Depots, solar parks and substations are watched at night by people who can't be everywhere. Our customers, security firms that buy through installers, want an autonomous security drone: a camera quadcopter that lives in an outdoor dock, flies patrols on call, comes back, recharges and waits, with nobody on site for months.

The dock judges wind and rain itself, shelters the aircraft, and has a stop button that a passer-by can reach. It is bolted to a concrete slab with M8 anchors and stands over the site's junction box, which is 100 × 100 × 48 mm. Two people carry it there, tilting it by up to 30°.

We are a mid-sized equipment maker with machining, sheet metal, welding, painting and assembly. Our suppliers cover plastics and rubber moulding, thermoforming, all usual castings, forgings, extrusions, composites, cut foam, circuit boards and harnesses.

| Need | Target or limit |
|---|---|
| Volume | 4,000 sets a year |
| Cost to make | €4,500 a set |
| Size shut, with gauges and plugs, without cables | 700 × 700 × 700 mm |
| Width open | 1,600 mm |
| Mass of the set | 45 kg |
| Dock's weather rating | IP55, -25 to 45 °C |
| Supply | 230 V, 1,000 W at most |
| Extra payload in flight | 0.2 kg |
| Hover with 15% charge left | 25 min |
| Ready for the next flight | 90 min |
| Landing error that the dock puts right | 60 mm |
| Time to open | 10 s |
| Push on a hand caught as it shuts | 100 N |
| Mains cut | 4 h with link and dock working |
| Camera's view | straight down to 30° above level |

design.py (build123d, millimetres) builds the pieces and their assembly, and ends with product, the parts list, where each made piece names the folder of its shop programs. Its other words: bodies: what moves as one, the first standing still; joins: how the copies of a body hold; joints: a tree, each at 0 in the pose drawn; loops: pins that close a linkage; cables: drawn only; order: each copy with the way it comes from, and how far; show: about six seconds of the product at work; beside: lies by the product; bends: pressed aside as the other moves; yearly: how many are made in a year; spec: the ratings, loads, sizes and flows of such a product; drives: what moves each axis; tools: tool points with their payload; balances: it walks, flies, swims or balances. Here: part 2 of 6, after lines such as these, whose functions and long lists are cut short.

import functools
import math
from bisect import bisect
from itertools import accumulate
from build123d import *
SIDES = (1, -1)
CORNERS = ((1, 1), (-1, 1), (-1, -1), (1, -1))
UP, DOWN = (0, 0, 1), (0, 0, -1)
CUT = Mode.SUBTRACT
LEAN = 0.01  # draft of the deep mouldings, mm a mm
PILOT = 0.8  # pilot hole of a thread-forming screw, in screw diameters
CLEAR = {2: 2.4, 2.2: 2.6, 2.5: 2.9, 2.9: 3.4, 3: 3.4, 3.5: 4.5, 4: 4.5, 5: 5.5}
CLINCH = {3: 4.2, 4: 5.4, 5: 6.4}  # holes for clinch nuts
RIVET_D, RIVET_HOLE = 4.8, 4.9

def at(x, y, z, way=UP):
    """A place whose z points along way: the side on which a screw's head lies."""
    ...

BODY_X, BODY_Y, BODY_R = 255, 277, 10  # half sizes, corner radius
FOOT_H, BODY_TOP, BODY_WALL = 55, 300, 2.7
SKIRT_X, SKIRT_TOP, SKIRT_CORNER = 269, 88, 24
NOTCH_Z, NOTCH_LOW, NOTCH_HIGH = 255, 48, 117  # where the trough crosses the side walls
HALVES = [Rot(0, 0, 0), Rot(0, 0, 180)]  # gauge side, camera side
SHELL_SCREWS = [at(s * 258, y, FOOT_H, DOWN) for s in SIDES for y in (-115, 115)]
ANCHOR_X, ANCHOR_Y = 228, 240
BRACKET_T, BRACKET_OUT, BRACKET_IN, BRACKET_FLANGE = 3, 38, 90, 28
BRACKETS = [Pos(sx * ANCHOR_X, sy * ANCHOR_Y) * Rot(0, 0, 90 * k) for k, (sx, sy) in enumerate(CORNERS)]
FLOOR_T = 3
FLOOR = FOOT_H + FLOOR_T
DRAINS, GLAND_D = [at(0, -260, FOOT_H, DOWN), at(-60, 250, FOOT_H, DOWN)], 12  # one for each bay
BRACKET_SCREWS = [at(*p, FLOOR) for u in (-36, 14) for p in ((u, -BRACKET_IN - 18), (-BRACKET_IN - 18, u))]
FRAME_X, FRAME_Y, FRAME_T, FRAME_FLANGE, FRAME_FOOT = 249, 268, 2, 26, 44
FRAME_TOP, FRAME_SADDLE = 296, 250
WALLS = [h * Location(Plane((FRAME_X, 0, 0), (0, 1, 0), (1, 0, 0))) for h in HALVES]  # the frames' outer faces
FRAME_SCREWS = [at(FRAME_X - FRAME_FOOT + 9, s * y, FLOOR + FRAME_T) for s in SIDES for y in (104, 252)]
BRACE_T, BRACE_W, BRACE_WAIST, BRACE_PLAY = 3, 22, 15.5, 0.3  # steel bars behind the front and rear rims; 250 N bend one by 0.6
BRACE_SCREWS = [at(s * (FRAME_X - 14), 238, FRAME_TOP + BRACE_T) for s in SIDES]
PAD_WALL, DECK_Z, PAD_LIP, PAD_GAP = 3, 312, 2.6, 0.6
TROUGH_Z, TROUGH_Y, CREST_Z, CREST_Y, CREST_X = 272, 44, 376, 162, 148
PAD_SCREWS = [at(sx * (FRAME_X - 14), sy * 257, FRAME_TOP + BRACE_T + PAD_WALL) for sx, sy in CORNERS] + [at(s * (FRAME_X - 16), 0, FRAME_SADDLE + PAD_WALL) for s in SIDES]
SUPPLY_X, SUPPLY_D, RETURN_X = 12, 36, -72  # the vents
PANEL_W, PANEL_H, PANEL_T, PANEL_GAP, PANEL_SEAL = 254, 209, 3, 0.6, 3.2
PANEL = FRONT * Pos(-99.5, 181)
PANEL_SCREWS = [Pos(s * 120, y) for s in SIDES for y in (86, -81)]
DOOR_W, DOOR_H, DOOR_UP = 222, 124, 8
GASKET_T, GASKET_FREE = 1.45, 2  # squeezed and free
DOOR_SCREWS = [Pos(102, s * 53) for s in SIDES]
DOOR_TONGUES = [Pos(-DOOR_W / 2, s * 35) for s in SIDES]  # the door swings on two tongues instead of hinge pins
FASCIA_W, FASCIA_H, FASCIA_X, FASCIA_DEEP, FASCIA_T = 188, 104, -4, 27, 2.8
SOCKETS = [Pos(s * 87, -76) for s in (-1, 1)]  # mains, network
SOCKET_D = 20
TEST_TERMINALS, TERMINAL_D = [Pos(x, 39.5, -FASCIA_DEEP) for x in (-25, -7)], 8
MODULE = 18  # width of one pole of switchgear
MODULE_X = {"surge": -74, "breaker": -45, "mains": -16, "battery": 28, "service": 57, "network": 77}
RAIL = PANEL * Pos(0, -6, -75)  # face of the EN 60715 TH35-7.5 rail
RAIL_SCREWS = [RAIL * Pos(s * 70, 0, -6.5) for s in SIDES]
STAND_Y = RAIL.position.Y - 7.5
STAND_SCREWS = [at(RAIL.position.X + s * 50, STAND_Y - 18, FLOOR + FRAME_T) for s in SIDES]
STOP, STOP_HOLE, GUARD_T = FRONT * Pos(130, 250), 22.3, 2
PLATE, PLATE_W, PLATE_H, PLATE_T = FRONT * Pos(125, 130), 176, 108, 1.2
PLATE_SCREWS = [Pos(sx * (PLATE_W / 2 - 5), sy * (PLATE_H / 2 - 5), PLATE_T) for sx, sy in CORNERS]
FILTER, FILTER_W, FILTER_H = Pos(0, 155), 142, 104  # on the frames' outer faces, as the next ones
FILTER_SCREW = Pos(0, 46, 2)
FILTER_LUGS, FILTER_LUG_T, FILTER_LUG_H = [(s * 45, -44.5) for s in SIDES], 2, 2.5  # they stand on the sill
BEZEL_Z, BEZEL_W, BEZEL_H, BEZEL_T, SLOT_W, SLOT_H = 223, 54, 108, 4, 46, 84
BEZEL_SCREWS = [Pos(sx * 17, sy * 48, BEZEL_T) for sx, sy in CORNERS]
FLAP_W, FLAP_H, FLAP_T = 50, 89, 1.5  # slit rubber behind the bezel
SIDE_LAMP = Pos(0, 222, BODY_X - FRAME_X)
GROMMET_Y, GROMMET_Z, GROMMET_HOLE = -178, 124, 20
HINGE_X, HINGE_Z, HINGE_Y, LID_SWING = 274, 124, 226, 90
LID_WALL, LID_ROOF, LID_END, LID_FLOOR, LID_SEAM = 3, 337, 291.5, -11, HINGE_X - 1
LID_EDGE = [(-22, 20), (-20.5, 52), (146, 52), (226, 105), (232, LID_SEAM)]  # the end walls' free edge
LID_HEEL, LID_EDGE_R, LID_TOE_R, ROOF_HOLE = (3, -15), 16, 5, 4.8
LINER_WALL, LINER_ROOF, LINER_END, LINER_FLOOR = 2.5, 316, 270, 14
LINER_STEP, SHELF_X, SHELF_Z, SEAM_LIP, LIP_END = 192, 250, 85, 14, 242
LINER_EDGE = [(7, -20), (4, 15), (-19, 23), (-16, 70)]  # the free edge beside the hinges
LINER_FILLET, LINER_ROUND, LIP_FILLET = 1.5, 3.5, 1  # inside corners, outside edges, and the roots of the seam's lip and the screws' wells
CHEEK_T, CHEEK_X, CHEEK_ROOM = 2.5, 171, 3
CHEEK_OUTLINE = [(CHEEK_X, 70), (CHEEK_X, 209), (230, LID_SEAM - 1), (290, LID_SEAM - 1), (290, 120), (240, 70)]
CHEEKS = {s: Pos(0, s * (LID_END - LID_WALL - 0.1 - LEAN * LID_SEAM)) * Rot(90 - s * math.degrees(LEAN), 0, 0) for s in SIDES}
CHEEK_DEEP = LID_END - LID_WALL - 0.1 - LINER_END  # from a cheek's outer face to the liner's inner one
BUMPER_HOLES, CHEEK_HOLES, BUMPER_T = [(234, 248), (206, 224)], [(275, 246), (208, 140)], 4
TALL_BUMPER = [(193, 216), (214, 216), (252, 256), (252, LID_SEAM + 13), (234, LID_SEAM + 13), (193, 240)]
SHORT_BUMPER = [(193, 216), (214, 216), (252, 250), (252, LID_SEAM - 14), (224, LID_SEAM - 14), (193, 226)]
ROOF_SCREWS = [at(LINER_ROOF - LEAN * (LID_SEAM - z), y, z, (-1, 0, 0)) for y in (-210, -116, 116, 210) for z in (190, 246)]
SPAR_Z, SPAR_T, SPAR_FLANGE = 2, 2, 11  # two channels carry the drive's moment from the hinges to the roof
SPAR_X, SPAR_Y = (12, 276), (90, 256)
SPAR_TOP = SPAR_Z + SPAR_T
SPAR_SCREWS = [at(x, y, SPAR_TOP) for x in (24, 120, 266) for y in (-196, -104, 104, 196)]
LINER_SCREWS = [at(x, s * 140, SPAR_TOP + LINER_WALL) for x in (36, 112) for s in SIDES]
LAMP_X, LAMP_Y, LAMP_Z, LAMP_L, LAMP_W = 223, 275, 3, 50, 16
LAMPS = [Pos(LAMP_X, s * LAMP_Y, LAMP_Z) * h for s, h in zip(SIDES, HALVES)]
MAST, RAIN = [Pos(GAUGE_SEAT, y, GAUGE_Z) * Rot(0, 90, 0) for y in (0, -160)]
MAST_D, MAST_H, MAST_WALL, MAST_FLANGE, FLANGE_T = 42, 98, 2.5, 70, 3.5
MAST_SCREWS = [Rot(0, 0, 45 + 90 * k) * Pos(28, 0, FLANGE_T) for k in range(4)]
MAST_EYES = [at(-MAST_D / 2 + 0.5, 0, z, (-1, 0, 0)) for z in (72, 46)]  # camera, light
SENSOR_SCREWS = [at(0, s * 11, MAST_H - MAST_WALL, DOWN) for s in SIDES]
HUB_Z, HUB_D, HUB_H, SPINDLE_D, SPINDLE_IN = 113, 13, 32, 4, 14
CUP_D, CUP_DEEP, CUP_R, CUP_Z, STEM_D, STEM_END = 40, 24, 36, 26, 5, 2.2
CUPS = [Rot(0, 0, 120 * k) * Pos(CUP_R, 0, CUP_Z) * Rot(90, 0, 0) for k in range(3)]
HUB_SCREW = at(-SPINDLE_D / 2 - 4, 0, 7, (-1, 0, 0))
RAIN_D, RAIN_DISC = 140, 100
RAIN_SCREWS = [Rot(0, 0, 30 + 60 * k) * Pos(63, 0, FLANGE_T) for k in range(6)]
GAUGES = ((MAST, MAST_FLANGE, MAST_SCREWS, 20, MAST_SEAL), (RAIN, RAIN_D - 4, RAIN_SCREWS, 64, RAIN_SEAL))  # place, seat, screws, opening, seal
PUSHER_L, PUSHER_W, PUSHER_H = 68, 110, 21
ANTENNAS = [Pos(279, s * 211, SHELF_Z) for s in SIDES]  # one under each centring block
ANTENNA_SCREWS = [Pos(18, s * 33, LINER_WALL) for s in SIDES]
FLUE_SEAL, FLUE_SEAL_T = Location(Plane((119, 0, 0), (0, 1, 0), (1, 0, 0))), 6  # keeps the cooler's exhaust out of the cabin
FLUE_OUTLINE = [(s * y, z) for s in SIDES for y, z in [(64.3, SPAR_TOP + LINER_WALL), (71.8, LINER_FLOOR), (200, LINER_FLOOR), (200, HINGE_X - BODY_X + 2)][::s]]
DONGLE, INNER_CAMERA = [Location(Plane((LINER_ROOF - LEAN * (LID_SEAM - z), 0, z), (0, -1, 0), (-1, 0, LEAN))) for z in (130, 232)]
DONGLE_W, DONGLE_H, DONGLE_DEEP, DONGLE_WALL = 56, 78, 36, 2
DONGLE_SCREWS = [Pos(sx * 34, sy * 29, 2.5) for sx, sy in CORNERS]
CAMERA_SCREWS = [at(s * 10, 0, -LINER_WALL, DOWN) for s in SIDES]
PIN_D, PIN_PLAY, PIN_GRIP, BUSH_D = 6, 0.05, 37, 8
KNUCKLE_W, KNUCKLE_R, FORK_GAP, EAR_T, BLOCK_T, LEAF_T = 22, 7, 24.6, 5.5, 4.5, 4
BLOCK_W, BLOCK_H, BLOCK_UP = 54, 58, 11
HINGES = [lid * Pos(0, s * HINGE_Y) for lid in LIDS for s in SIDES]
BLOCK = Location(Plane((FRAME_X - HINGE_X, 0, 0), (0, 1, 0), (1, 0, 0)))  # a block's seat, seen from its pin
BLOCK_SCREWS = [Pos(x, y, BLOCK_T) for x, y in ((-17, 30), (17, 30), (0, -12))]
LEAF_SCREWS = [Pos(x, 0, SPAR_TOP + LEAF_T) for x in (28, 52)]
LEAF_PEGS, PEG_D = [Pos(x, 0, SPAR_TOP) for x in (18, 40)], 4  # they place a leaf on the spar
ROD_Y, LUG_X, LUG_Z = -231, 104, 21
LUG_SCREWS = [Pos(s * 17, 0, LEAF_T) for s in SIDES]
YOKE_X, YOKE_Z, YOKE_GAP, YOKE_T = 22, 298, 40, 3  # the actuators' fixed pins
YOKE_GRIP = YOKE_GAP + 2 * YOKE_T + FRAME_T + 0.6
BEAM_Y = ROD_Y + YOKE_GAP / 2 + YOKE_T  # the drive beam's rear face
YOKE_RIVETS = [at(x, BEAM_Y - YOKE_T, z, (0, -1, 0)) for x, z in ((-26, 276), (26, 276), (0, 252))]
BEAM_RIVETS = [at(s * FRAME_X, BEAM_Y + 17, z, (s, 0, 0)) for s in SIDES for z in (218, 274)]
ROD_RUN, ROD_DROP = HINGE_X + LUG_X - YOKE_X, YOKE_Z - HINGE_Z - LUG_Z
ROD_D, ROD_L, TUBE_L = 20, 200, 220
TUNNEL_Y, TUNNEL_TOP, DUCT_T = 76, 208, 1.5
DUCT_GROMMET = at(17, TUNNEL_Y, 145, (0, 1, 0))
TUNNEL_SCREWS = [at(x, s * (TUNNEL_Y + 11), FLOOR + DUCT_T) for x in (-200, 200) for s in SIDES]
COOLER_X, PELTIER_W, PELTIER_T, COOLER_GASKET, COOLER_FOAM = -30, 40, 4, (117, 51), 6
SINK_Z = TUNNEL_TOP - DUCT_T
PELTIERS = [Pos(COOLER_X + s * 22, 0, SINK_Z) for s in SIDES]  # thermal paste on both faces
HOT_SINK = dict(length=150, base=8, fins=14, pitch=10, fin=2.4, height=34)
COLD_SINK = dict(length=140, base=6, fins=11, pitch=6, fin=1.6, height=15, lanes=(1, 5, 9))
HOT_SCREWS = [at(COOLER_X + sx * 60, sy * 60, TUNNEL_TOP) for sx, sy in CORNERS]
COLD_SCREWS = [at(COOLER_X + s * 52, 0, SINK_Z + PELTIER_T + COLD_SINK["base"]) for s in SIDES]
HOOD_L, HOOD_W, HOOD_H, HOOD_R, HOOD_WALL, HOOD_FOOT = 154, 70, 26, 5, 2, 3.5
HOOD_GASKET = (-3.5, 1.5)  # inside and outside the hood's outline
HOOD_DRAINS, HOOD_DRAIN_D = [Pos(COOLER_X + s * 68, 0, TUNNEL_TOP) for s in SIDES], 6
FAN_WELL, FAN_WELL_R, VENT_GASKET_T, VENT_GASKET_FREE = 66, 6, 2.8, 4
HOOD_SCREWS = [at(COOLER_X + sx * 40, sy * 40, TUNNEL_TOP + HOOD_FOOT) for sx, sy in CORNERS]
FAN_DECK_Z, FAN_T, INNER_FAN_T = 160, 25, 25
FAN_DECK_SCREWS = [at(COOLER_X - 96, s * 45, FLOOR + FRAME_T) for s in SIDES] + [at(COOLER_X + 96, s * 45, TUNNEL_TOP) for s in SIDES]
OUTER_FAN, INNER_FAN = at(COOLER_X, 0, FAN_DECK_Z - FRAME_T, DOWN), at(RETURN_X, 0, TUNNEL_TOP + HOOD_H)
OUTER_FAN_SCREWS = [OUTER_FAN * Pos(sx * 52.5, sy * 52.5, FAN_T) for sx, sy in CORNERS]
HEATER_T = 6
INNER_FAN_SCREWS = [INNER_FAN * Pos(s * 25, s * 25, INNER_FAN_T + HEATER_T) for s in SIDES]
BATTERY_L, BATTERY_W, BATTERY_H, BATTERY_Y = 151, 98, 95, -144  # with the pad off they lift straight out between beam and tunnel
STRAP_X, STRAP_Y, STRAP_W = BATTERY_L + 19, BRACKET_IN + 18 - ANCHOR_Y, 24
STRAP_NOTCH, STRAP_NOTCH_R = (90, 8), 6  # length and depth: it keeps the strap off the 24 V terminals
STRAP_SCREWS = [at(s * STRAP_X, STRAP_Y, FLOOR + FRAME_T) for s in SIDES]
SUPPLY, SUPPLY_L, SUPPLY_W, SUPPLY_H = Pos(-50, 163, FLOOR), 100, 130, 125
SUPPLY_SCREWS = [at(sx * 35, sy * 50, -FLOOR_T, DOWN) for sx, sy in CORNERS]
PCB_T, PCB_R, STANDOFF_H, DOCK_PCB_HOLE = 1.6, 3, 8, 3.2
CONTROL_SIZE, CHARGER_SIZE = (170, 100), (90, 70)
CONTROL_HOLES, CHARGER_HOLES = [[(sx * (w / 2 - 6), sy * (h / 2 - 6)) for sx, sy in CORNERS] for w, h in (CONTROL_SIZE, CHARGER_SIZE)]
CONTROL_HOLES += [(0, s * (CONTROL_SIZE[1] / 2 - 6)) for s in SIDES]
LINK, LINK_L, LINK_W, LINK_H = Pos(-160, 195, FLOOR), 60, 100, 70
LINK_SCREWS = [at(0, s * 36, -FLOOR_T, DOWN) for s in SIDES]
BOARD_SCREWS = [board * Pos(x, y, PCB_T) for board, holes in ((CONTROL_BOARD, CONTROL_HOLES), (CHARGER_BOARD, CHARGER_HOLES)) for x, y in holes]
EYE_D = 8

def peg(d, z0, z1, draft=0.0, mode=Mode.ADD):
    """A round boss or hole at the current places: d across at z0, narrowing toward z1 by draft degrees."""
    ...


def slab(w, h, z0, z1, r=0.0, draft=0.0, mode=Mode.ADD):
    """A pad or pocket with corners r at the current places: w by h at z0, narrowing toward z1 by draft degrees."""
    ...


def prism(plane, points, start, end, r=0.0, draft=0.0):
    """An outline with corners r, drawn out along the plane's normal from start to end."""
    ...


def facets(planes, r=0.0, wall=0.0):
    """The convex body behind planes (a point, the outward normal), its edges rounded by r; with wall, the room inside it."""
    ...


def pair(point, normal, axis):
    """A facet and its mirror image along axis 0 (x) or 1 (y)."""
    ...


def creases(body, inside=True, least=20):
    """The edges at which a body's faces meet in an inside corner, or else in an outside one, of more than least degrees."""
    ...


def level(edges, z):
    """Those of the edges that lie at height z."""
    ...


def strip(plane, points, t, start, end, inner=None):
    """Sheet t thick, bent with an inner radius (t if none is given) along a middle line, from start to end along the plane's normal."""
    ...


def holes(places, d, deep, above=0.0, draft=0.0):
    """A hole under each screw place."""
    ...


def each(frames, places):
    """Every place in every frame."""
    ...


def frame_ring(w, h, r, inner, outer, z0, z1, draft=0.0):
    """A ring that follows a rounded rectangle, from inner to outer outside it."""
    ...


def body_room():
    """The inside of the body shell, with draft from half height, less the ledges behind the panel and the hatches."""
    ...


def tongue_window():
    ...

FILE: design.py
def make_cabinet_panel():
    ledge = PANEL_T + GASKET_T
    with BuildPart() as panel:
        slab(PANEL_W, PANEL_H, -PANEL_T, 0, 10)
        with Locations((0, DOOR_UP)):
            slab(DOOR_W + 7, DOOR_H + 7, -PANEL_T, -ledge - FASCIA_T, 7, 1)
            fillet(level(panel.edges(), -ledge - FASCIA_T), FASCIA_T / 2)
            with Locations((FASCIA_X, 0)):
                slab(FASCIA_W + 2 * FASCIA_T, FASCIA_H + 2 * FASCIA_T, -ledge, -FASCIA_DEEP - FASCIA_T, 7, 1)
                fillet(level(panel.edges(), -FASCIA_DEEP - FASCIA_T), 1.5 * FASCIA_T)
                slab(FASCIA_W, FASCIA_H, -ledge, -FASCIA_DEEP, 4, 1, CUT)
            slab(DOOR_W + 2, DOOR_H + 2, 0, -ledge, 5, 1, CUT)
            fillet(creases(panel.part), FASCIA_T / 2)
            with Locations(*DOOR_TONGUES):
                add(tongue_window(), mode=CUT)
            with Locations(*DOOR_SCREWS):
                peg(10, -ledge, -PANEL_T)
                peg(5, 0, -8, mode=CUT)
        for left, right in ((MODULE_X["surge"] - MODULE, MODULE_X["mains"] + MODULE), (MODULE_X["battery"] - MODULE, MODULE_X["network"] + MODULE / 2)):
            with Locations(((left + right) / 2, RAIL.position.Z - PANEL.position.Z, -FASCIA_DEEP)):  # DIN 43880 windows
                slab(right - left + 2, 47, 0, -3, 1, mode=CUT)
        holes(TEST_TERMINALS, TERMINAL_D + 0.3, 3)
        holes(SOCKETS, SOCKET_D + 0.4, PANEL_T)
        holes(PANEL_SCREWS, 5, PANEL_T)
    return panel.part


def make_cabinet_door():
    with BuildPart() as door:
        slab(DOOR_W, DOOR_H, -PANEL_T, 0, 4)
        with Locations((62, 0)):  # finger pocket
            slab(36, 66, -PANEL_T, -13, 6, 3)
            slab(31, 61, 0, -10.5, 3.5, 3, CUT)
        fillet(level(door.edges(), -13), PANEL_T + 1)
        add(prism(Plane.XY, [(80, -30), (84, -30), (84, 30), (80, 30)], 0, 9, 1.5, 4))  # grip
        fillet(creases(door.part), PANEL_T / 2)
        with Locations(*DOOR_TONGUES):
            slab(9, 20, -PANEL_T, -PANEL_T - 2.5, 1)
        holes(DOOR_SCREWS, CLEAR[4], PANEL_T)
    return door.part


def make_door_gasket():
    with BuildPart() as gasket:
        slab(FASCIA_W + 11, FASCIA_H + 11, 0, GASKET_FREE, 7)
        slab(FASCIA_W + 1, FASCIA_H + 1, 0, GASKET_FREE, 4, mode=CUT)
    return gasket.part


def make_stop_guard():
    with BuildPart() as guard:
        slab(50, 72, 0, 30, 20, 1)
        slab(44, 66, 30, GUARD_T, 17, 1, CUT)
        fillet(creases(guard.part), GUARD_T / 2)
        add(prism(Plane.YZ, [(-17, GUARD_T), (17, GUARD_T), (27, 31), (-27, 31)], -30, 30), mode=CUT)
        holes([Pos(0, 0, GUARD_T)], STOP_HOLE, GUARD_T)
    return guard.part


def make_rating_plate():
    with BuildPart() as plate:
        slab(PLATE_W, PLATE_H, 0, PLATE_T, 4)
        holes(PLATE_SCREWS, 3.1, PLATE_T)
    return plate.part


def make_filter_frame():
    with BuildPart() as frame:
        slab(FILTER_W, FILTER_H, 0, 5, 12, 1)
        slab(FILTER_W - 4, FILTER_H - 4, 5, 2, 10, 1, CUT)
        with Locations((0, -2)):
            with GridLocations(5, 29, 25, 3):
                slab(3, 26, 0, 2, mode=CUT)
        with Locations(*FILTER_LUGS):
            slab(21, FILTER_LUG_T, 0, -FILTER_LUG_H)
        holes([FILTER_SCREW], CLEAR[3], 2)
    return frame.part


def make_rod_bezel():
    with BuildPart() as bezel:
        slab(BEZEL_W, BEZEL_H, BEZEL_T, 0, 5, 1)
        slab(SLOT_W, SLOT_H, BEZEL_T, 0, 12, 1, CUT)
        slab(FLAP_W + 0.4, FLAP_H + 0.4, 0, 0.8 * FLAP_T, 10.2, mode=CUT)  # pinches the flap's edge
        holes(BEZEL_SCREWS, CLEAR[3] + 0.2, BEZEL_T, draft=1)
    return bezel.part


FLAP_EYE = YOKE_Z - (FRAME_X + FLAP_T / 2 - YOKE_X) * ROD_DROP / ROD_RUN - BEZEL_Z  # where the rod passes while the lid is open
FLAP_SLITS = [(0, 0.8, 72), *((s * 36, 42, 0.8) for s in SIDES)]  # an H on its side: place, width and height of each cut
FLAP_HOLE = (ROD_D, 22.4)  # the rod passes aslant
RELIEF_W, RELIEF_H, RELIEF_R = 4, 12, 1
FLAP_RELIEFS = [(s * (PIN_GRIP / 2 + 1.5), HINGE_Z + LUG_X - BEZEL_Z) for s in SIDES]  # for the pin's head and clip when the lid is shut


def make_rod_flap():
    """Its two lips shut the slot round the rod while the lid is open. They swing aside like doors for rod and lug as the lid comes over them."""
    with BuildPart() as flap:
        with BuildSketch():
            RectangleRounded(FLAP_W, FLAP_H, 10)
            for y, w, h in FLAP_SLITS:
                with Locations((0, y)):
                    Rectangle(w, h, mode=CUT)
            with Locations((0, FLAP_EYE)):
                RectangleRounded(*FLAP_HOLE, ROD_D / 2 - 0.1, mode=CUT)
            with Locations(*FLAP_RELIEFS):
                RectangleRounded(RELIEF_W, RELIEF_H, RELIEF_R, mode=CUT)
        extrude(amount=FLAP_T)
    return flap.part


# ---------------------------------------------------------------- dock: feet, frame and climate unit

def make_base_bracket():
    t, wall = BRACKET_T, -BRACKET_IN - BRACKET_T / 2
    near, far = -BRACKET_IN + 2 * t, BRACKET_OUT - 8
    leg = [(near + 5, t / 2), (wall, t / 2), (wall, FOOT_H - t / 2), (wall - BRACKET_FLANGE, FOOT_H - t / 2)]
    with BuildPart() as bracket:
        add(prism(Plane.XY, [(near, near), (BRACKET_OUT, near), (BRACKET_OUT, BRACKET_OUT - 24), (BRACKET_OUT - 24, BRACKET_OUT), (near, BRACKET_OUT)], 0, t))
        add(strip(Plane.XZ, leg, t, -far, -near - 8))
        add(strip(Plane.YZ, leg, t, near + 8, far))
        for plane in (Plane.YZ.offset(wall), Plane.XZ.offset(-wall)):  # cable windows
            with Locations(Location(plane) * Pos(-24, FOOT_H / 2)):
                slab(50, 22, -t, t, 5, mode=CUT)
        with BuildSketch():
            SlotOverall(34, 10, rotation=-45)
            with Locations((24, -50), (-50, 24), (26, -24), (-24, 26)):
                Circle(3.5)
            with Locations((-52, -52)):
                Circle(13)
        extrude(amount=t, mode=CUT)
        holes(BRACKET_SCREWS, CLINCH[5], FLOOR_T + t)
        nut = (STRAP_X - ANCHOR_X, -STRAP_Y - ANCHOR_Y)  # room for the battery strap's nuts
        holes([Pos(*nut[::s], FOOT_H) for s in SIDES], 10, t)
    return bracket.part


FLOOR_GLAND = at(100, 140, FOOT_H, DOWN)  # the earth lead leaves here
EARTH_BAR, BAR_H, BAR_PITCH, TAG_T = Pos(52, 140, FLOOR), 9, 8, 0.5
EARTH_SCREWS = [EARTH_BAR * Pos(s * 29, 0, BAR_H) for s in SIDES]
BONDS = [STAND_SCREWS[1], FRAME_SCREWS[0]]  # these screws hold the bonding leads' tags
FLOOR_SCREWS = each(HALVES, FRAME_SCREWS) + TUNNEL_SCREWS + FAN_DECK_SCREWS[:2] + STRAP_SCREWS + STAND_SCREWS + EARTH_SCREWS


def floor_blank():
    x, y, c = SKIRT_X - BODY_WALL - 0.8, BODY_Y - BODY_WALL - 1.5, SKIRT_CORNER - 4
    return prism(Plane.XY, [(sx * a, sy * b) for sx, sy in CORNERS for a, b in [(x, y - c), (x - c, y)][::sx * sy]], FOOT_H, FLOOR, 6)


def make_floor_bead():
    """Sealant between the floor's edge and the shell."""
    with BuildPart() as bead:
        slab(2 * SKIRT_X, 2 * BODY_Y, FOOT_H, FLOOR)
        add(body_room(), mode=Mode.INTERSECT)
        add(floor_blank(), mode=CUT)
    return bead.part


def make_floor_plate():
    with BuildPart() as plate:
        add(floor_blank())
        holes(each(BRACKETS, BRACKET_SCREWS), 6.6, FLOOR_T)
        holes(SHELL_SCREWS, 6.2, FLOOR_T)
        holes(each([SUPPLY], SUPPLY_SCREWS) + each([LINK], LINK_SCREWS), 5.2, FLOOR_T)
        holes([*DRAINS, FLOOR_GLAND], GLAND_D + 0.5, FLOOR_T)
        holes(FLOOR_SCREWS, CLINCH[4], BAR_H + FLOOR_T)
        holes([Pos(s * 180, 0, FLOOR) for s in SIDES], 8, FLOOR_T)  # drains of the air tunnel
    return plate.part


TOP_NUTS = [at(x, y, (FRAME_TOP if y else FRAME_SADDLE) - FRAME_T, DOWN) for x, y, _ in (p.position for p in PAD_SCREWS + each(HALVES, BRACE_SCREWS)) if x > 0]


def make_side_frame():
    t, mid = FRAME_T, FRAME_X - FRAME_T / 2
    half = [(FRAME_Y, FLOOR + 3 * t), (FRAME_Y, FRAME_TOP - 3 * t), (NOTCH_HIGH + 4, FRAME_TOP - 3 * t), (NOTCH_LOW, FRAME_SADDLE - 3 * t)]
    with BuildPart() as frame:
        add(prism(Plane.YZ, half + [(-y, z) for y, z in half[::-1]], FRAME_X - t, FRAME_X))
        for z, way, spans in ((FLOOR + t / 2, 1, ((95, FRAME_Y), (-FRAME_Y, -95))), (FRAME_TOP - t / 2, -1, ((150, FRAME_Y), (-FRAME_Y, -150))), (FRAME_SADDLE - t / 2, -1, ((-25, 25),))):
            for start, end in spans:
                add(strip(Plane.XZ, [(mid, z + way * 12), (mid, z), (FRAME_X - (FRAME_FOOT if way > 0 else FRAME_FLANGE), z)], t, start, end))
        for screw in each(BRACKETS, BRACKET_SCREWS):  # the foot flange clears the bracket screws
            if screw.position.X > FRAME_X - FRAME_FOOT:
                with Locations(screw):
                    slab(2 * FRAME_FOOT, 16, 0, 3 * t, mode=CUT)
        with Locations(WALLS[0]):
            with Locations(FILTER * Pos(0, -2.5)):
                slab(FILTER_W - 14, FILTER_H - 17, 0, -t, 5, mode=CUT)
            for s in SIDES:
                with Locations((s * ROD_Y, BEZEL_Z)):
                    slab(SLOT_W, SLOT_H, 0, -t, 8, mode=CUT)
                with Locations((s * 122, 165)):
                    slab(70, 160, 0, -t, 12, mode=CUT)
                holes([Pos(s * GROMMET_Y, GROMMET_Z)], GROMMET_HOLE + 8, t)
                holes([Pos(s * ROD_Y, BEZEL_Z) * p for p in BEZEL_SCREWS], CLINCH[3], 7)
            holes([FILTER * FILTER_SCREW], CLINCH[3], 5)
            holes([SIDE_LAMP], 14, 9)
        holes([h * BLOCK * p for h in HINGES[:2] for p in BLOCK_SCREWS], CLINCH[5], 8)
        holes(FRAME_SCREWS, 5.2, t)
        holes(BEAM_RIVETS[:2] + [HALVES[1] * p for p in BEAM_RIVETS[2:]], RIVET_HOLE, t)
        holes(TOP_NUTS, CLINCH[4], t)
    return frame.part


def make_rim_brace():
    y, x = BODY_Y - BODY_WALL - BRACE_PLAY, FRAME_X - 6
    half = [(x, y), (x, 230), (x - 19, 230), (x - 19, y - BRACE_W), (60, y - BRACE_W), (42, y - BRACE_WAIST)]  # the waist clears the drive yoke
    with BuildPart() as brace:
        add(prism(Plane.XY, half + [(-u, v) for u, v in half[::-1]], FRAME_TOP, FRAME_TOP + BRACE_T, 3))
        holes(BRACE_SCREWS + PAD_SCREWS[:2], 5.2, PAD_WALL + BRACE_T)
    return brace.part


YOKE_PINS = [at(s * YOKE_X, BEAM_Y + FRAME_T, YOKE_Z, (0, 1, 0)) for s in SIDES]


def make_drive_beam():
    t = FRAME_T
    x, y = FRAME_X - 1.5 * t, BEAM_Y + t / 2
    with BuildPart() as beam:
        add(strip(Plane.XY, [(-x, y + 25), (-x, y), (x, y), (x, y + 25)], t, 206, 286))
        add(strip(Plane.YZ, [(y, 215), (y, 200), (y - 18, 200)], t, -180, 180))
        add(prism(Plane.XZ, [(-70, 280), (70, 280), (36, 314), (-36, 314)], -BEAM_Y - t, -BEAM_Y))
        with Locations(*[Location(Plane.XZ.offset(-y)) * Pos(s * 145, 248) for s in SIDES]):
            slab(130, 40, -t, t, 15, mode=CUT)
        holes(BEAM_RIVETS + YOKE_RIVETS, RIVET_HOLE, YOKE_T + t)
        holes(YOKE_PINS, 7, t)
    return beam.part


def make_drive_yoke():
    t = YOKE_T
    near, far, top = BEAM_Y - t / 2, BEAM_Y - 1.5 * t - YOKE_GAP, YOKE_Z + 22
    with BuildPart() as yoke:
        add(strip(Plane.YZ, [(near, 242), (near, top), (far, top), (far, YOKE_Z - 12)], t, -36, 36))
        holes(YOKE_RIVETS, RIVET_HOLE, t)
        holes(YOKE_PINS, PIN_D, YOKE_GRIP)
    return yoke.part


def make_air_tunnel():
    t = DUCT_T
    half = [(TUNNEL_Y + 17, FLOOR + t / 2), (TUNNEL_Y - t / 2, FLOOR + t / 2), (TUNNEL_Y - t / 2, TUNNEL_TOP - t / 2)]
    reach = FRAME_X - FRAME_T - 0.6
    with BuildPart() as tunnel:
        add(strip(Plane.YZ, half + [(-y, z) for y, z in half[::-1]], t, -reach, reach))
        with Locations((COOLER_X, 0, TUNNEL_TOP)):
            slab(118, PELTIER_W + 12, 0, -t, 4, mode=CUT)
        holes(TUNNEL_SCREWS + FAN_DECK_SCREWS[2:], 5.2, t)
        holes(HOT_SCREWS + HOOD_SCREWS, CLEAR[4], HOOD_FOOT + t)
        holes(BOARD_SCREWS, 4.2, STANDOFF_H + PCB_T)
        holes([DUCT_GROMMET], GROMMET_HOLE, t)
        holes(HOOD_DRAINS, HOOD_DRAIN_D + 1, t)
        with Locations(*[(s * reach, 0, TUNNEL_TOP) for s in SIDES]):  # the filters' nuts pass here
            slab(4, 9, 0, -t, mode=CUT)
    return tunnel.part


def make_tunnel_bead():
    """Sealant round an end of the tunnel, against the side frame and the floor."""
    t, x, y = 2 * DUCT_T, FRAME_X - FRAME_T, TUNNEL_Y + DUCT_T
    with BuildPart() as bead:
        with Locations((x - 0.3, 0)):
            slab(0.6, 2 * TUNNEL_Y + t, FLOOR, TUNNEL_TOP)
            slab(0.6, 2 * TUNNEL_Y - t, FLOOR + 9, SINK_Z, mode=CUT)
        with Locations((x - 2.5, 0)):
            slab(5, 2 * TUNNEL_Y - t, FLOOR, FLOOR + 9)
        add(strip(Plane.YZ, [(y, FLOOR + t), (y, TUNNEL_TOP + t / 2), (-y, TUNNEL_TOP + t / 2), (-y, FLOOR + t)], t, x - 5, x))
    return bead.part


def make_fan_deck():
    """Parts the tunnel: outside air comes in under it, and the fan blows it up through the hot sink's fins."""
    t, z = FRAME_T, FAN_DECK_Z - FRAME_T / 2
    path = [(-106, FLOOR + t / 2), (-80, FLOOR + t / 2), (-80, z), (80, z), (80, SINK_Z - t / 2), (106, SINK_Z - t / 2)]
    with BuildPart() as deck:
        add(strip(Plane.XZ, [(COOLER_X + x, h) for x, h in path], t, 4 - TUNNEL_Y, TUNNEL_Y - 4))
        holes([OUTER_FAN], 116, t)
        holes(OUTER_FAN_SCREWS, CLINCH[4], FAN_T + t)
        holes(FAN_DECK_SCREWS[:2], 5.2, t)
        holes(FAN_DECK_SCREWS[2:], CLINCH[4], 4)
    return deck.part


def comb(base, fins, pitch, fin, height, length=None, lanes=()):
    """The section of a finned sink: its flat side on the axis, fins tapering away from it; lanes are left free for screws."""
    half = (fins - 1) * pitch / 2
    teeth = [(half - k * pitch + u, v) for k in range(fins) if k not in lanes for u, v in ((0.7 * fin, base), (0.4 * fin, base + height), (-0.4 * fin, base + height), (-0.7 * fin, base))]
    return [(-half - 0.7 * fin, 0), (half + 0.7 * fin, 0), *teeth]


HOT_PLACE, COLD_PLACE = Pos(COOLER_X, 0, SINK_Z) * Rot(180, 0, 0), Pos(COOLER_X, 0, SINK_Z + PELTIER_T)
SINK_TAPS = [at(p.position.X - COOLER_X, p.position.Y, 0, DOWN) for p in HOT_SCREWS + HOOD_SCREWS + COLD_SCREWS]
SINK_DRAINS = [at(p.position.X - COOLER_X, 0, 0, DOWN) for p in HOOD_DRAINS]


def make_hot_sink():
    with BuildPart() as sink:
        add(prism(Plane.YZ, comb(**HOT_SINK), -HOT_SINK["length"] / 2, HOT_SINK["length"] / 2))
        holes(SINK_TAPS, 4, HOT_SINK["base"])
        holes(SINK_DRAINS, HOOD_DRAIN_D, HOT_SINK["base"])
    return sink.part


def make_cold_sink():
    with BuildPart() as sink:
        add(prism(Plane.YZ, comb(**COLD_SINK), -COLD_SINK["length"] / 2, COLD_SINK["length"] / 2))
        holes(SINK_TAPS[-2:], CLEAR[4], COLD_SINK["base"])
    return sink.part


def make_cooler_gasket():
    """Closed-cell foam round the thermoelectric modules: it places them and keeps dew off."""
    with BuildPart() as gasket:
        slab(*COOLER_GASKET, 0, COOLER_FOAM, 4)
        with Locations(*[(p.position.X - COOLER_X, 0) for p in PELTIERS]):
            slab(PELTIER_W, PELTIER_W, 0, COOLER_FOAM, mode=CUT)
        holes(SINK_TAPS[-2:], CLEAR[4], COOLER_FOAM)
    return gasket.part


HOOD = Pos(COOLER_X, 0, TUNNEL_TOP)
CHIMNEY, CHIMNEY_D, CHIMNEY_H = Pos(SUPPLY_X - COOLER_X, 0), 38, TROUGH_Z - PAD_WALL - VENT_GASKET_T - TUNNEL_TOP
RETURN_WELL = Pos(RETURN_X - COOLER_X, 0)
HOOD_GROMMET, AIR_SENSOR = [Pos(4, s * 24, HOOD_H) for s in SIDES]
RETURN_GASKET, SUPPLY_GASKET = (-3.5, 1.5), (43, SUPPLY_D)


def make_cold_hood():
    """Leads the cabin's air from the return vent through heater, fan and cold sink, and up to the supply vent."""
    w, (inner, outer) = HOOD_WALL, HOOD_GASKET
    with BuildPart() as hood:
        slab(HOOD_L, HOOD_W, 0, HOOD_H, HOOD_R, 1)
        fillet(level(hood.edges(), HOOD_H), w / 4)
        with Locations(CHIMNEY):
            peg(CHIMNEY_D + 2 * w, HOOD_H, CHIMNEY_H, 1)
        with Locations(RETURN_WELL):
            slab(FAN_WELL, FAN_WELL, HOOD_H, CHIMNEY_H, FAN_WELL_R, 0.6)
        fillet(creases(hood.part), 0.45 * w)
        with Locations(*[HOOD.inverse() * p for p in HOOD_SCREWS]):
            slab(14, 16, -HOOD_FOOT, 0, 2)
        slab(HOOD_L - 2 * w, HOOD_W - 2 * w, 0, HOOD_H - w, 3, 1, CUT)
        fillet(creases(hood.part), w / 2)
        with Locations(RETURN_WELL):
            slab(FAN_WELL - 2 * w, FAN_WELL - 2 * w, CHIMNEY_H, HOOD_H, 4, 0.6, CUT)
        fillet(level(creases(hood.part), HOOD_H), 0.3 * w)  # the fan's frame stands close to this one
        with Locations(CHIMNEY):
            peg(CHIMNEY_D, HOOD_H - w, CHIMNEY_H, 1, CUT)
        add(frame_ring(HOOD_L, HOOD_W, HOOD_R, inner, outer + 0.2, 0, GASKET_T), mode=CUT)
        holes([HOOD.inverse() * INNER_FAN], 56, w)
        with Locations(*[HOOD.inverse() * p * Pos(0, 0, -INNER_FAN_T - HEATER_T) for p in INNER_FAN_SCREWS]):
            peg(6.5, -1, -8, 1)
            peg(PILOT * 3.5, 0, -8, mode=CUT)
        holes([HOOD.inverse() * p for p in HOOD_SCREWS], CLEAR[4], HOOD_FOOT)
        holes([HOOD_GROMMET], 7, w)
        holes([AIR_SENSOR], 4.1, w)
    return hood.part


def make_hood_gasket():
    return frame_ring(HOOD_L, HOOD_W, HOOD_R, *HOOD_GASKET, 0, GASKET_FREE)


def make_return_gasket():
    return frame_ring(FAN_WELL, FAN_WELL, FAN_WELL_R, *RETURN_GASKET, 0, VENT_GASKET_FREE)


def make_supply_gasket():
    return sleeve(*SUPPLY_GASKET, 0, VENT_GASKET_FREE)

def make_battery_strap():
    t = FRAME_T
    x, top = BATTERY_L + 1.5 * t, FLOOR + BATTERY_H + t / 2
    half = [(x + 24, FLOOR + t / 2), (x, FLOOR + t / 2), (x, top)]
    claw = [(BATTERY_Y + s * (BATTERY_W + 3 * t) / 2, top - drop) for s, drop in ((-1, 18), (-1, 0), (1, 0), (1, 18))]
    with BuildPart() as strap:
        add(strip(Plane.XZ, half + [(-u, z) for u, z in half[::-1]], t, -STRAP_Y - STRAP_W / 2, -STRAP_Y + STRAP_W / 2))
        with GridLocations(BATTERY_L, 0, 2, 1):
            add(strip(Plane.YZ, claw, t, -11, 11))
        with Locations((0, STRAP_Y + STRAP_W / 2, top)):
            slab(STRAP_NOTCH[0], 2 * STRAP_NOTCH[1], -t, t, STRAP_NOTCH_R, mode=CUT)
        holes(STRAP_SCREWS, 5.2, t)
    return strap.part


def make_rail_stand():
    t, (x, _, z) = FRAME_T, RAIL.position
    with BuildPart() as stand:
        add(strip(Plane.YZ, [(STAND_Y - 28, FLOOR + t / 2), (STAND_Y - t / 2, FLOOR + t / 2), (STAND_Y - t / 2, z + 16)], t, x - 85, x + 85))
        with Locations((x, STAND_Y)):  # an arch for the cables
            slab(70, 80, FLOOR, z - 40, mode=CUT)
        holes(STAND_SCREWS, 5.2, t)
        holes(RAIL_SCREWS, CLINCH[4], 4)
    return stand.part


def bare_board(size, mounts, d, leads=()):
    with BuildPart() as board:
        slab(*size, 0, PCB_T, PCB_R)
        holes([Pos(x, y, PCB_T) for x, y in mounts], d, PCB_T)
        for x, y, lead in leads:
            holes([Pos(x, y, PCB_T)], lead, PCB_T)
    return board.part


def make_control_board():
    return bare_board(CONTROL_SIZE, CONTROL_HOLES, DOCK_PCB_HOLE)


def make_charger_board():
    return bare_board(CHARGER_SIZE, CHARGER_HOLES, DOCK_PCB_HOLE)


# ---------------------------------------------------------------- lids

@functools.cache
def lid_form(wall=0.0):
    """A lid half as a solid, before its edges are trimmed."""
    return facets([
        ((0, 0, LID_FLOOR), DOWN), ((0, 0, 400), UP), ((-150, 0, 0), (-1, 0, 0)), ((LID_ROOF, 0, LID_SEAM), (1, 0, -LEAN)),
        ((LID_ROOF - 11, 0, LID_FLOOR), (1, 0, -1)),
        *pair((0, LID_END, LID_SEAM), (0, 1, -LEAN), 1), *pair((LID_ROOF - 9, LID_END, LID_SEAM), (1, 1, -2 * LEAN), 1),
        *pair((0, LAMP_Y, LAMP_Z), (0, 1, -1), 1), *pair((327, 289, 54), (2, 3, -3), 1)], 8, wall)


def lamp_window(play=0.0):
    with BuildPart() as window:
        slab(LAMP_L - 2 * play, LAMP_W + 0.8 - 2 * play, 16, -12, 4 - play, 1)
    return window.part


def make_lid_shell(gauges=False):
    with BuildPart() as shell:
        add(lid_form())
        add(lid_form(LID_WALL), mode=CUT)
        with BuildSketch(Plane.XZ) as side:
            Polygon(LID_HEEL, (360, LID_HEEL[1]), (360, LID_SEAM), *LID_EDGE[::-1], align=None)
            fillet([side.vertices().sort_by_distance(p)[0] for p in LID_EDGE[2:4]], LID_EDGE_R)
            fillet(side.vertices().sort_by_distance(LID_EDGE[1])[0], LID_TOE_R)
        extrude(amount=LID_END + 5, both=True, mode=Mode.INTERSECT)
        with Locations(*SPAR_SCREWS):
            peg(8, LID_FLOOR + 1 - SPAR_TOP, -SPAR_T, 1)
        holes(SPAR_SCREWS, PILOT * 3.5, 12)
        with Locations(*ROOF_SCREWS):
            peg(7.6, LINER_ROOF - LID_ROOF + 2, -LINER_WALL, 1)
        holes(ROOF_SCREWS, PILOT * 3.5, 17, draft=0.6)
        with Locations(*LAMPS):
            add(lamp_window(), mode=CUT)
        if gauges:
            for place, d, screws, opening, (bore, cord) in GAUGES:
                with Locations(place):
                    peg(d + 8, -6.5, 0, 24)
                    peg(d - 2, 0, -4.2, 2, CUT)
                    peg(bore, -4.2, 0.65 * cord - 4.2, 1)  # a collar places the O-ring
                    peg(bore - 3.2, 0, -4.2, 1, CUT)
                    with Locations(*screws):
                        peg(6.4, -FLANGE_T - 5, -FLANGE_T, 1)
                    holes(screws, PILOT * 2.9, 10, draft=0.6)
                    peg(opening, 0, -10, 1, CUT)
            with Locations(RAIN):  # the sensor's seat
                add(sleeve(RAIN_DISC + 10, RAIN_DISC + 5, -4.2, -2))
    return shell.part


def make_gauge_lid_shell():
    return make_lid_shell(gauges=True)


def make_camera_lid_shell():
    return make_lid_shell()


def cabin(grow=0.0, lean=LEAN):
    """The liner's roof and end walls, as facets of the room that they shut in."""
    return [((LINER_ROOF + grow, 0, LID_SEAM), (1, 0, -lean)), *pair((0, LINER_END + grow, LID_SEAM), (0, 1, -lean), 1)]


@functools.cache
def liner_room(rebate, grow=0.0):
    """All that lies on the seen side of a liner: room for the dock's body and for the aircraft, and the air above its edges."""
    floor, step = ((0, 0, LINER_FLOOR), DOWN), ((LINER_STEP, 0, 50), (1, 0, -LEAN))
    rooms = [
        [floor, step, *pair((0, BODY_Y + PAD_LIP + 0.9, 50), (0, 1, -LEAN), 1), *pair((0, BODY_Y, LINER_FLOOR), (0, 1, -1), 1)],
        [((0, 0, SPAR_TOP + LINER_WALL), DOWN), ((0, 0, 20), UP), ((170, 0, LINER_FLOOR), (1, 0, -1)), *pair((0, 84, LINER_FLOOR), (0.1, 1, -1), 1)],
        [((0, 0, 32), DOWN), ((SHELF_X, 0, SHELF_Z), (1, 0, -0.05)), *cabin()[1:]],
        [((SHELF_X + 12, 0, SHELF_Z), (1, 0, -1)), ((0, 0, 50), DOWN), *cabin()],
        [((0, 0, SHELF_Z), DOWN), *cabin()],
        [((0, 0, 50), DOWN), ((146, 0, 50), (53, 0, -80)), step],
        [((LINER_STEP, 0, 222), (49, 0, -46)), ((0, 0, 200), DOWN)],
        [((0, 0, LID_SEAM - 1), DOWN)]]
    if rebate:
        rooms.append([((0, 0, LID_SEAM - SEAM_LIP - 2), DOWN), *cabin(7)])
    with BuildPart() as room:
        for planes in rooms:
            add(facets(planes, wall=-grow))
        shift = (LINER_ROUND - LINER_FILLET) * grow / LINER_WALL
        fillet([e for e in creases(room.part).filter_by(Axis.Y) if e.center().X > SHELF_X - 5 and e.center().Z < SHELF_Z + 1], LINER_ROUND - shift)
        fillet([e for e in creases(room.part, inside=False) if any(Vector(v).length < 2 * LID_ROOF for v in e.vertices())], LINER_FILLET + shift)
        fillet(creases(room.part), LINER_ROUND - shift)
    return room.part


def end_screws(points, lift=0.0):
    """Screws through a liner's end walls into the cheeks."""
    return [CHEEKS[s] * at(x, z, s * (CHEEK_DEEP + lift), (0, 0, s)) for s in SIDES for x, z in points]


def seam_band(inner, outer, low, high):
    """A band round the roof and end walls at the seam."""
    with BuildPart() as band:
        add(facets([((0, 0, low), DOWN), ((0, 0, high), UP), ((LIP_END, 0, LID_SEAM), (-1, 0, 0.05)), *cabin(outer, -LEAN)]))
        add(facets(cabin(inner)), mode=CUT)
        fillet(creases(band.part), LINER_FILLET + inner)
        fillet([e for e in creases(band.part, inside=False) if e.center().X > LINER_ROOF and abs((e % 0.5).Z) > 0.9], LINER_FILLET + outer)
    return band.part


def seam_lip():
    """The camera lid's lip, on a foot that lies in the liner's flange."""
    top = LID_SEAM - 1
    with BuildPart() as lip:
        add(seam_band(0.3, 6, top - LINER_WALL, top))
        add(seam_band(0.3, LINER_WALL + 0.3, top, top + SEAM_LIP))
        fillet(creases(lip.part), LIP_FILLET)
    return lip.part


def make_liner(camera):
    side = 1 if camera else -1
    with BuildPart() as liner:
        add(liner_room(not camera, LINER_WALL))
        add(lid_form(LID_WALL + 0.4), mode=Mode.INTERSECT)
        add(liner_room(not camera), mode=CUT)
        add(prism(Plane.XZ, [*LINER_EDGE, (-200, 70), (-200, -20)], -300, 300), mode=CUT)
        for s in SIDES:  # room for the cheeks
            with Locations(CHEEKS[s] * Pos(225, 180)):
                slab(132, 222, -CHEEK_ROOM, CHEEK_ROOM, mode=CUT)
        with Locations(*[(30, s * HINGE_Y, LINER_FLOOR) for s in SIDES]):
            slab(72, 50, 0.5, -3, 4, mode=CUT)
        with Locations((LUG_X, -side * ROD_Y, LINER_FLOOR)):
            slab(54, 44, 0.5, -3, 4, mode=CUT)
        with Locations(*LINER_SCREWS):
            peg(15, 6, -LINER_WALL, 2)
            peg(10.4, 8, 0, 2, CUT)
        fillet([e for e in creases(liner.part) if e.is_closed], LIP_FILLET)
        holes(LINER_SCREWS, 5.2, 3)
        holes(ROOF_SCREWS, ROOF_HOLE, 3, 1)
        holes(end_screws(BUMPER_HOLES + CHEEK_HOLES), CLEAR[2.9], 3, 1)
        with Locations(*each(ANTENNAS, ANTENNA_SCREWS)):
            peg(6.4, -4, -11, 1)
        holes(each(ANTENNAS, ANTENNA_SCREWS), PILOT * 2.9, 11)
        holes(ANTENNAS, 8, 3)
        if camera:
            add(seam_lip())
            with Locations(*each([DONGLE], DONGLE_SCREWS)):
                peg(6.6, -4, -11, 2)
            holes(each([DONGLE], DONGLE_SCREWS), PILOT * 2.9, 11)
            holes(each([INNER_CAMERA], CAMERA_SCREWS), CLEAR[3], 3, 1)
            holes([DONGLE, INNER_CAMERA], 8, 3, 1)
    return liner.part


def make_gauge_lid_liner():
    return make_liner(camera=False)


def make_camera_lid_liner():
    return make_liner(camera=True)


def make_seam_seal():
    """Soft foam: the shut lids squeeze its flange from 5.6 to 4 with about 90 N."""
    with BuildPart() as seal:
        add(seam_band(LINER_WALL + 0.35, 6, LID_SEAM - 1, LID_SEAM + SEAM_LIP + 1))
        add(seam_band(LINER_WALL + 0.35, 13, LID_SEAM - 1, LID_SEAM + 4.6))
        add(seam_band(0.3, LINER_WALL + 0.3 + LIP_FILLET, LID_SEAM - 2, LID_SEAM - 1 + LIP_FILLET), mode=CUT)  # room for the lip's root
    return seal.part


def make_left_cheek():
    with BuildPart() as cheek:
        add(prism(Plane.XY, CHEEK_OUTLINE, 0, CHEEK_T, 2))
        with Locations(*BUMPER_HOLES, *CHEEK_HOLES):
            peg(6.4, CHEEK_T, CHEEK_DEEP - LINER_WALL, 1)
            peg(PILOT * 2.9, CHEEK_DEEP, CHEEK_T, 0.6, CUT)
    return cheek.part


def make_right_cheek():
    with BuildPart() as cheek:
        add(make_left_cheek())
        mirror(about=Plane.XY, mode=Mode.REPLACE)
    return cheek.part


def bumper(outline):
    with BuildPart() as pad:
        add(prism(Plane.XY, outline, 0, BUMPER_T, 2))
        holes([Pos(x, z, BUMPER_T) for x, z in BUMPER_HOLES], 4, BUMPER_T)
    return pad.part


def make_tall_bumper():
    return bumper(TALL_BUMPER)


def make_short_bumper():
    return bumper(SHORT_BUMPER)


def make_lid_spar():
    t, (near, far), (inner, outer) = SPAR_T, SPAR_X, SPAR_Y
    top, low = SPAR_TOP - t / 2, SPAR_TOP - SPAR_FLANGE
    with BuildPart() as spar:
        with Locations((near + 10, 0)):
            slab(20, 2 * HINGE_Y, SPAR_Z, SPAR_TOP)
        for s in SIDES:
            add(strip(Plane.YZ, [(s * (inner + 2 * t), top), (s * (outer - t / 2), top), (s * (outer - t / 2), low)], t, near, far))
            add(strip(Plane.YZ, [(s * HINGE_Y, top), (s * (inner + t / 2), top), (s * (inner + t / 2), low)], t, near + 24, far))
            for x, y, w, h in ((72, 155, 46, 90), (196, 172, 112, 116)):
                with Locations((x, s * y)):
                    slab(w, h, SPAR_Z, SPAR_TOP, 15, mode=CUT)
        leaves = [Pos(0, s * HINGE_Y) for s in SIDES]
        holes(SPAR_SCREWS, 4.8, t)
        holes(LINER_SCREWS, CLINCH[4], 6)
        holes(each(leaves, LEAF_PEGS), PEG_D + 0.4, t)
        holes(each(leaves, LEAF_SCREWS) + each([Pos(LUG_X, s * ROD_Y, SPAR_TOP) for s in SIDES], LUG_SCREWS), CLINCH[5], 8)
    return spar.part


def pusher_form(wall=0.0):
    return facets([((0, 0, PUSHER_H), UP), ((0, 0, -12), DOWN), *pair((PUSHER_L / 2, 0, 0), (1, 0, 0.02), 0), *pair((0, PUSHER_W / 2, 0), (0, 1, 0.4), 1)], 4, wall)


def make_centring_block():
    with BuildPart() as pusher:
        add(pusher_form())
        add(pusher_form(LINER_WALL), mode=CUT)
        split(bisect_by=Plane.XY)
        with Locations(*ANTENNA_SCREWS):
            peg(11, PUSHER_H - 2 * LINER_WALL, -LINER_WALL, 1)
            peg(7.4, PUSHER_H - LINER_WALL, 0, 1, CUT)
        holes(ANTENNA_SCREWS, CLEAR[2.9], LINER_WALL)
    return pusher.part


def make_flue_seal():
    return prism(Plane.XY, FLUE_OUTLINE, 0, FLUE_SEAL_T, 1)


LAMP_FACE = Location(Plane((0, 0, 0), (1, 0, 0), (0, -1, 1)))  # the lid's corner facet, z inward


def make_status_lens():
    with BuildPart() as lens:
        add(lamp_window(0.1))
        with Locations(LAMP_FACE):
            slab(80, 60, 0, LID_WALL, mode=Mode.INTERSECT)
        with BuildPart():  # ears behind the wall
            slab(LAMP_L + 6, LAMP_W + 0.8, -12, 16, 2)
            with Locations(LAMP_FACE):
                slab(80, 60, LID_WALL, LID_WALL + 1.2, mode=Mode.INTERSECT)
    return lens.part


def fork(height, root):
    """Two drafted ears on either side of x = 0, round a pin at that height."""
    outer = FORK_GAP / 2 + EAR_T
    with BuildPart() as ears:
        with BuildSketch(Plane.YZ):
            with Locations((0, height)):
                Circle(KNUCKLE_R)
            Polygon((-root, 1), (root, 1), (KNUCKLE_R - 0.1, height + 1), (0.1 - KNUCKLE_R, height + 1), align=None)
        extrude(amount=outer + 2, both=True)
        add(facets(pair((outer, 0, height), (1, 0, 0.025), 0)), mode=Mode.INTERSECT)
        slab(FORK_GAP, 60, 0, 60, mode=CUT)
        holes([at(outer + 2, 0, height, (1, 0, 0))], PIN_D, 2 * outer + 4)
    return ears.part


def make_hinge_block():
    with BuildPart() as block:
        with Locations((0, BLOCK_UP)):
            slab(BLOCK_W, BLOCK_H, 0, BLOCK_T, 3, 2)
        add(fork(HINGE_X - FRAME_X, 10))
        holes(BLOCK_SCREWS, 6, BLOCK_T, draft=3)
    return block.part


def make_drive_lug():
    with BuildPart() as lug:
        slab(40, 48, 0, LEAF_T, 4, 2)
        add(fork(LUG_Z - SPAR_TOP, 11))
        holes([Rot(0, 0, 90) * p for p in LUG_SCREWS], 6, LEAF_T, draft=3)
    return lug.part


def make_hinge_leaf():
    top = SPAR_TOP + LEAF_T
    with BuildPart() as leaf:
        with BuildSketch(Plane.XZ):
            Circle(KNUCKLE_R)
            Polygon((0, 0), (6, -1), (10, SPAR_TOP), (60, SPAR_TOP), (59.8, top), (8, top), (0, KNUCKLE_R - 0.2), align=None)
        extrude(amount=KNUCKLE_W / 2, both=True)
        add(facets(pair((0, KNUCKLE_W / 2 - 0.5, 0), (0, 1, 0.03), 1) + pair((0, KNUCKLE_W / 2 - 0.5, 0), (0, 1, -0.03), 1)), mode=Mode.INTERSECT)
        with Locations(Rot(90, 0, 0)):  # seats of the bushes' flanges
            peg(12.5, -KNUCKLE_W / 2, KNUCKLE_W / 2)
            peg(BUSH_D, -KNUCKLE_W, KNUCKLE_W, mode=CUT)
        holes(LEAF_SCREWS, 6, LEAF_T, draft=3)
        with Locations(*LEAF_PEGS):
            peg(PEG_D, 0, -SPAR_T, 3)
    return leaf.part


def pin_profile(grip, groove=True):
    """A headed pin, with the groove for a DIN 6799 clip 5 behind its grip."""
    r = (PIN_D - PIN_PLAY) / 2
    neck = [(r, -grip), (2.5, -grip), (2.5, -grip - 0.75), (r, -grip - 0.75)] if groove else []
    return [(0, 2), (4.5, 2), (5, 1.5), (5, 0), (r, 0), *neck, (r, -grip - 2.4), (r - 0.6, -grip - 3), (0, -grip - 3)]


def pin(grip):
    with BuildPart() as bolt:
        with BuildSketch(Plane.XZ):
            Polygon(*pin_profile(grip)[::-1], align=None)
        revolve(axis=Axis.Z)
    return bolt.part


def make_hinge_pin():
    return pin(PIN_GRIP)


def make_yoke_pin():
    return pin(YOKE_GRIP)


def make_wind_mast():
    with BuildPart() as column:
        peg(MAST_D, 0, MAST_H, 0.6)
        with Locations((MAST_D / 2 - 1.7, 0)):  # spine
            slab(6, 12, 0, MAST_H - 8, 1.5, 0.6)
        fillet(creases(column.part), MAST_WALL / 4)
    with BuildPart() as mast:
        peg(MAST_FLANGE, 0, FLANGE_T, 1)
        peg(MAST_D, 0, 2 * FLANGE_T, 0.6)
        fillet(creases(mast.part), 0.6 * MAST_WALL)
        add(column.part)
        peg(MAST_D - 2 * MAST_WALL, 0, MAST_H - MAST_WALL, 0.6, CUT)
        fillet(level(mast.edges(), MAST_H - MAST_WALL), MAST_WALL / 2)
        holes(MAST_SCREWS, CLEAR[2.9], FLANGE_T)
        holes(SENSOR_SCREWS, CLEAR[3], 3)
        holes([Pos(0, 0, MAST_H)], 8, 3)
        holes(MAST_EYES, EYE_D + 0.1, 5, 2)
        with Locations(*MAST_EYES):
            peg(12, 0, 2, mode=CUT)
    return mast.part


def make_cup_hub():
    with BuildPart() as hub:
        peg(HUB_D, 0, HUB_H)
        chamfer(hub.edges().filter_by(GeomType.CIRCLE), 0.5)
        peg(SPINDLE_D, 0, SPINDLE_IN, mode=CUT)
        holes([cup * at(HUB_D / 2 - CUP_R, 0, 0, (1, 0, 0)) for cup in CUPS], STEM_D, HUB_D / 2 - STEM_END)
        holes([cup * at(STEM_END - CUP_R, 0, 0, (1, 0, 0)) for cup in CUPS], STEM_D, 0.29 * STEM_D, draft=59)  # drill points
        holes([HUB_SCREW], 3, 5, 1)
    return hub.part


def cup_form(wall=0.0):
    with BuildPart() as cone:
        with BuildSketch(Plane.XZ) as half:
            Polygon((0, -2.5 - wall), (CUP_D / 2 - wall, -2.5 - wall), (CUP_D / 2 - wall - 0.1, 2.5 - wall / 3), (0, CUP_DEEP + 3 - 1.6 * wall), align=None)
            fillet(half.vertices().sort_by(Axis.Y)[2], 3 - wall)
        revolve(axis=Axis.Z)
        split(bisect_by=Plane.XY.offset(CUP_DEEP - 2.5 - wall), keep=Keep.BOTTOM)
        fillet(cone.edges().sort_by(Axis.Z)[-1], 6 - wall)
    return cone.part


def make_wind_cup():
    with BuildPart() as cup:
        add(cup_form())
        with Locations(at(0, 0, 0, (-1, 0, 0))):
            peg(STEM_D - 0.2, CUP_D / 2 - 1, CUP_R - STEM_END - 0.2)
        fillet(creases(cup.part), 1)
        add(cup_form(1.4), mode=CUT)
    return cup.part


def make_gauge_ring():
    with BuildPart() as ring:
        peg(RAIN_D, 0, FLANGE_T, 1)
        chamfer(ring.edges().sort_by(Axis.Z)[-1], 1.2)
        peg(RAIN_DISC + 0.8, FLANGE_T, 0, 1, CUT)
        holes(RAIN_SCREWS, CLEAR[2.9], FLANGE_T, draft=1)
    return ring.part


def dongle_form(wall=0.0):
    with BuildPart() as form:
        slab(DONGLE_W - 2 * wall, DONGLE_H - 2 * wall, 0, DONGLE_DEEP - wall, 8 - wall, 2)
        fillet(level(form.edges(), DONGLE_DEEP - wall), 1.5 * DONGLE_WALL - wall)
    return form.part


def make_dongle_box():
    with BuildPart() as box:
        add(dongle_form())
        with Locations(*DONGLE_SCREWS):
            slab(16, 11, -2.5, 0, 4)
        add(dongle_form(DONGLE_WALL), mode=CUT)
        with GridLocations(0, 6, 1, 9):  # louvres
            slab(30, 3, DONGLE_DEEP - DONGLE_WALL, DONGLE_DEEP, mode=CUT)
        holes(DONGLE_SCREWS, CLEAR[2.9], 2.5)
    return box.part
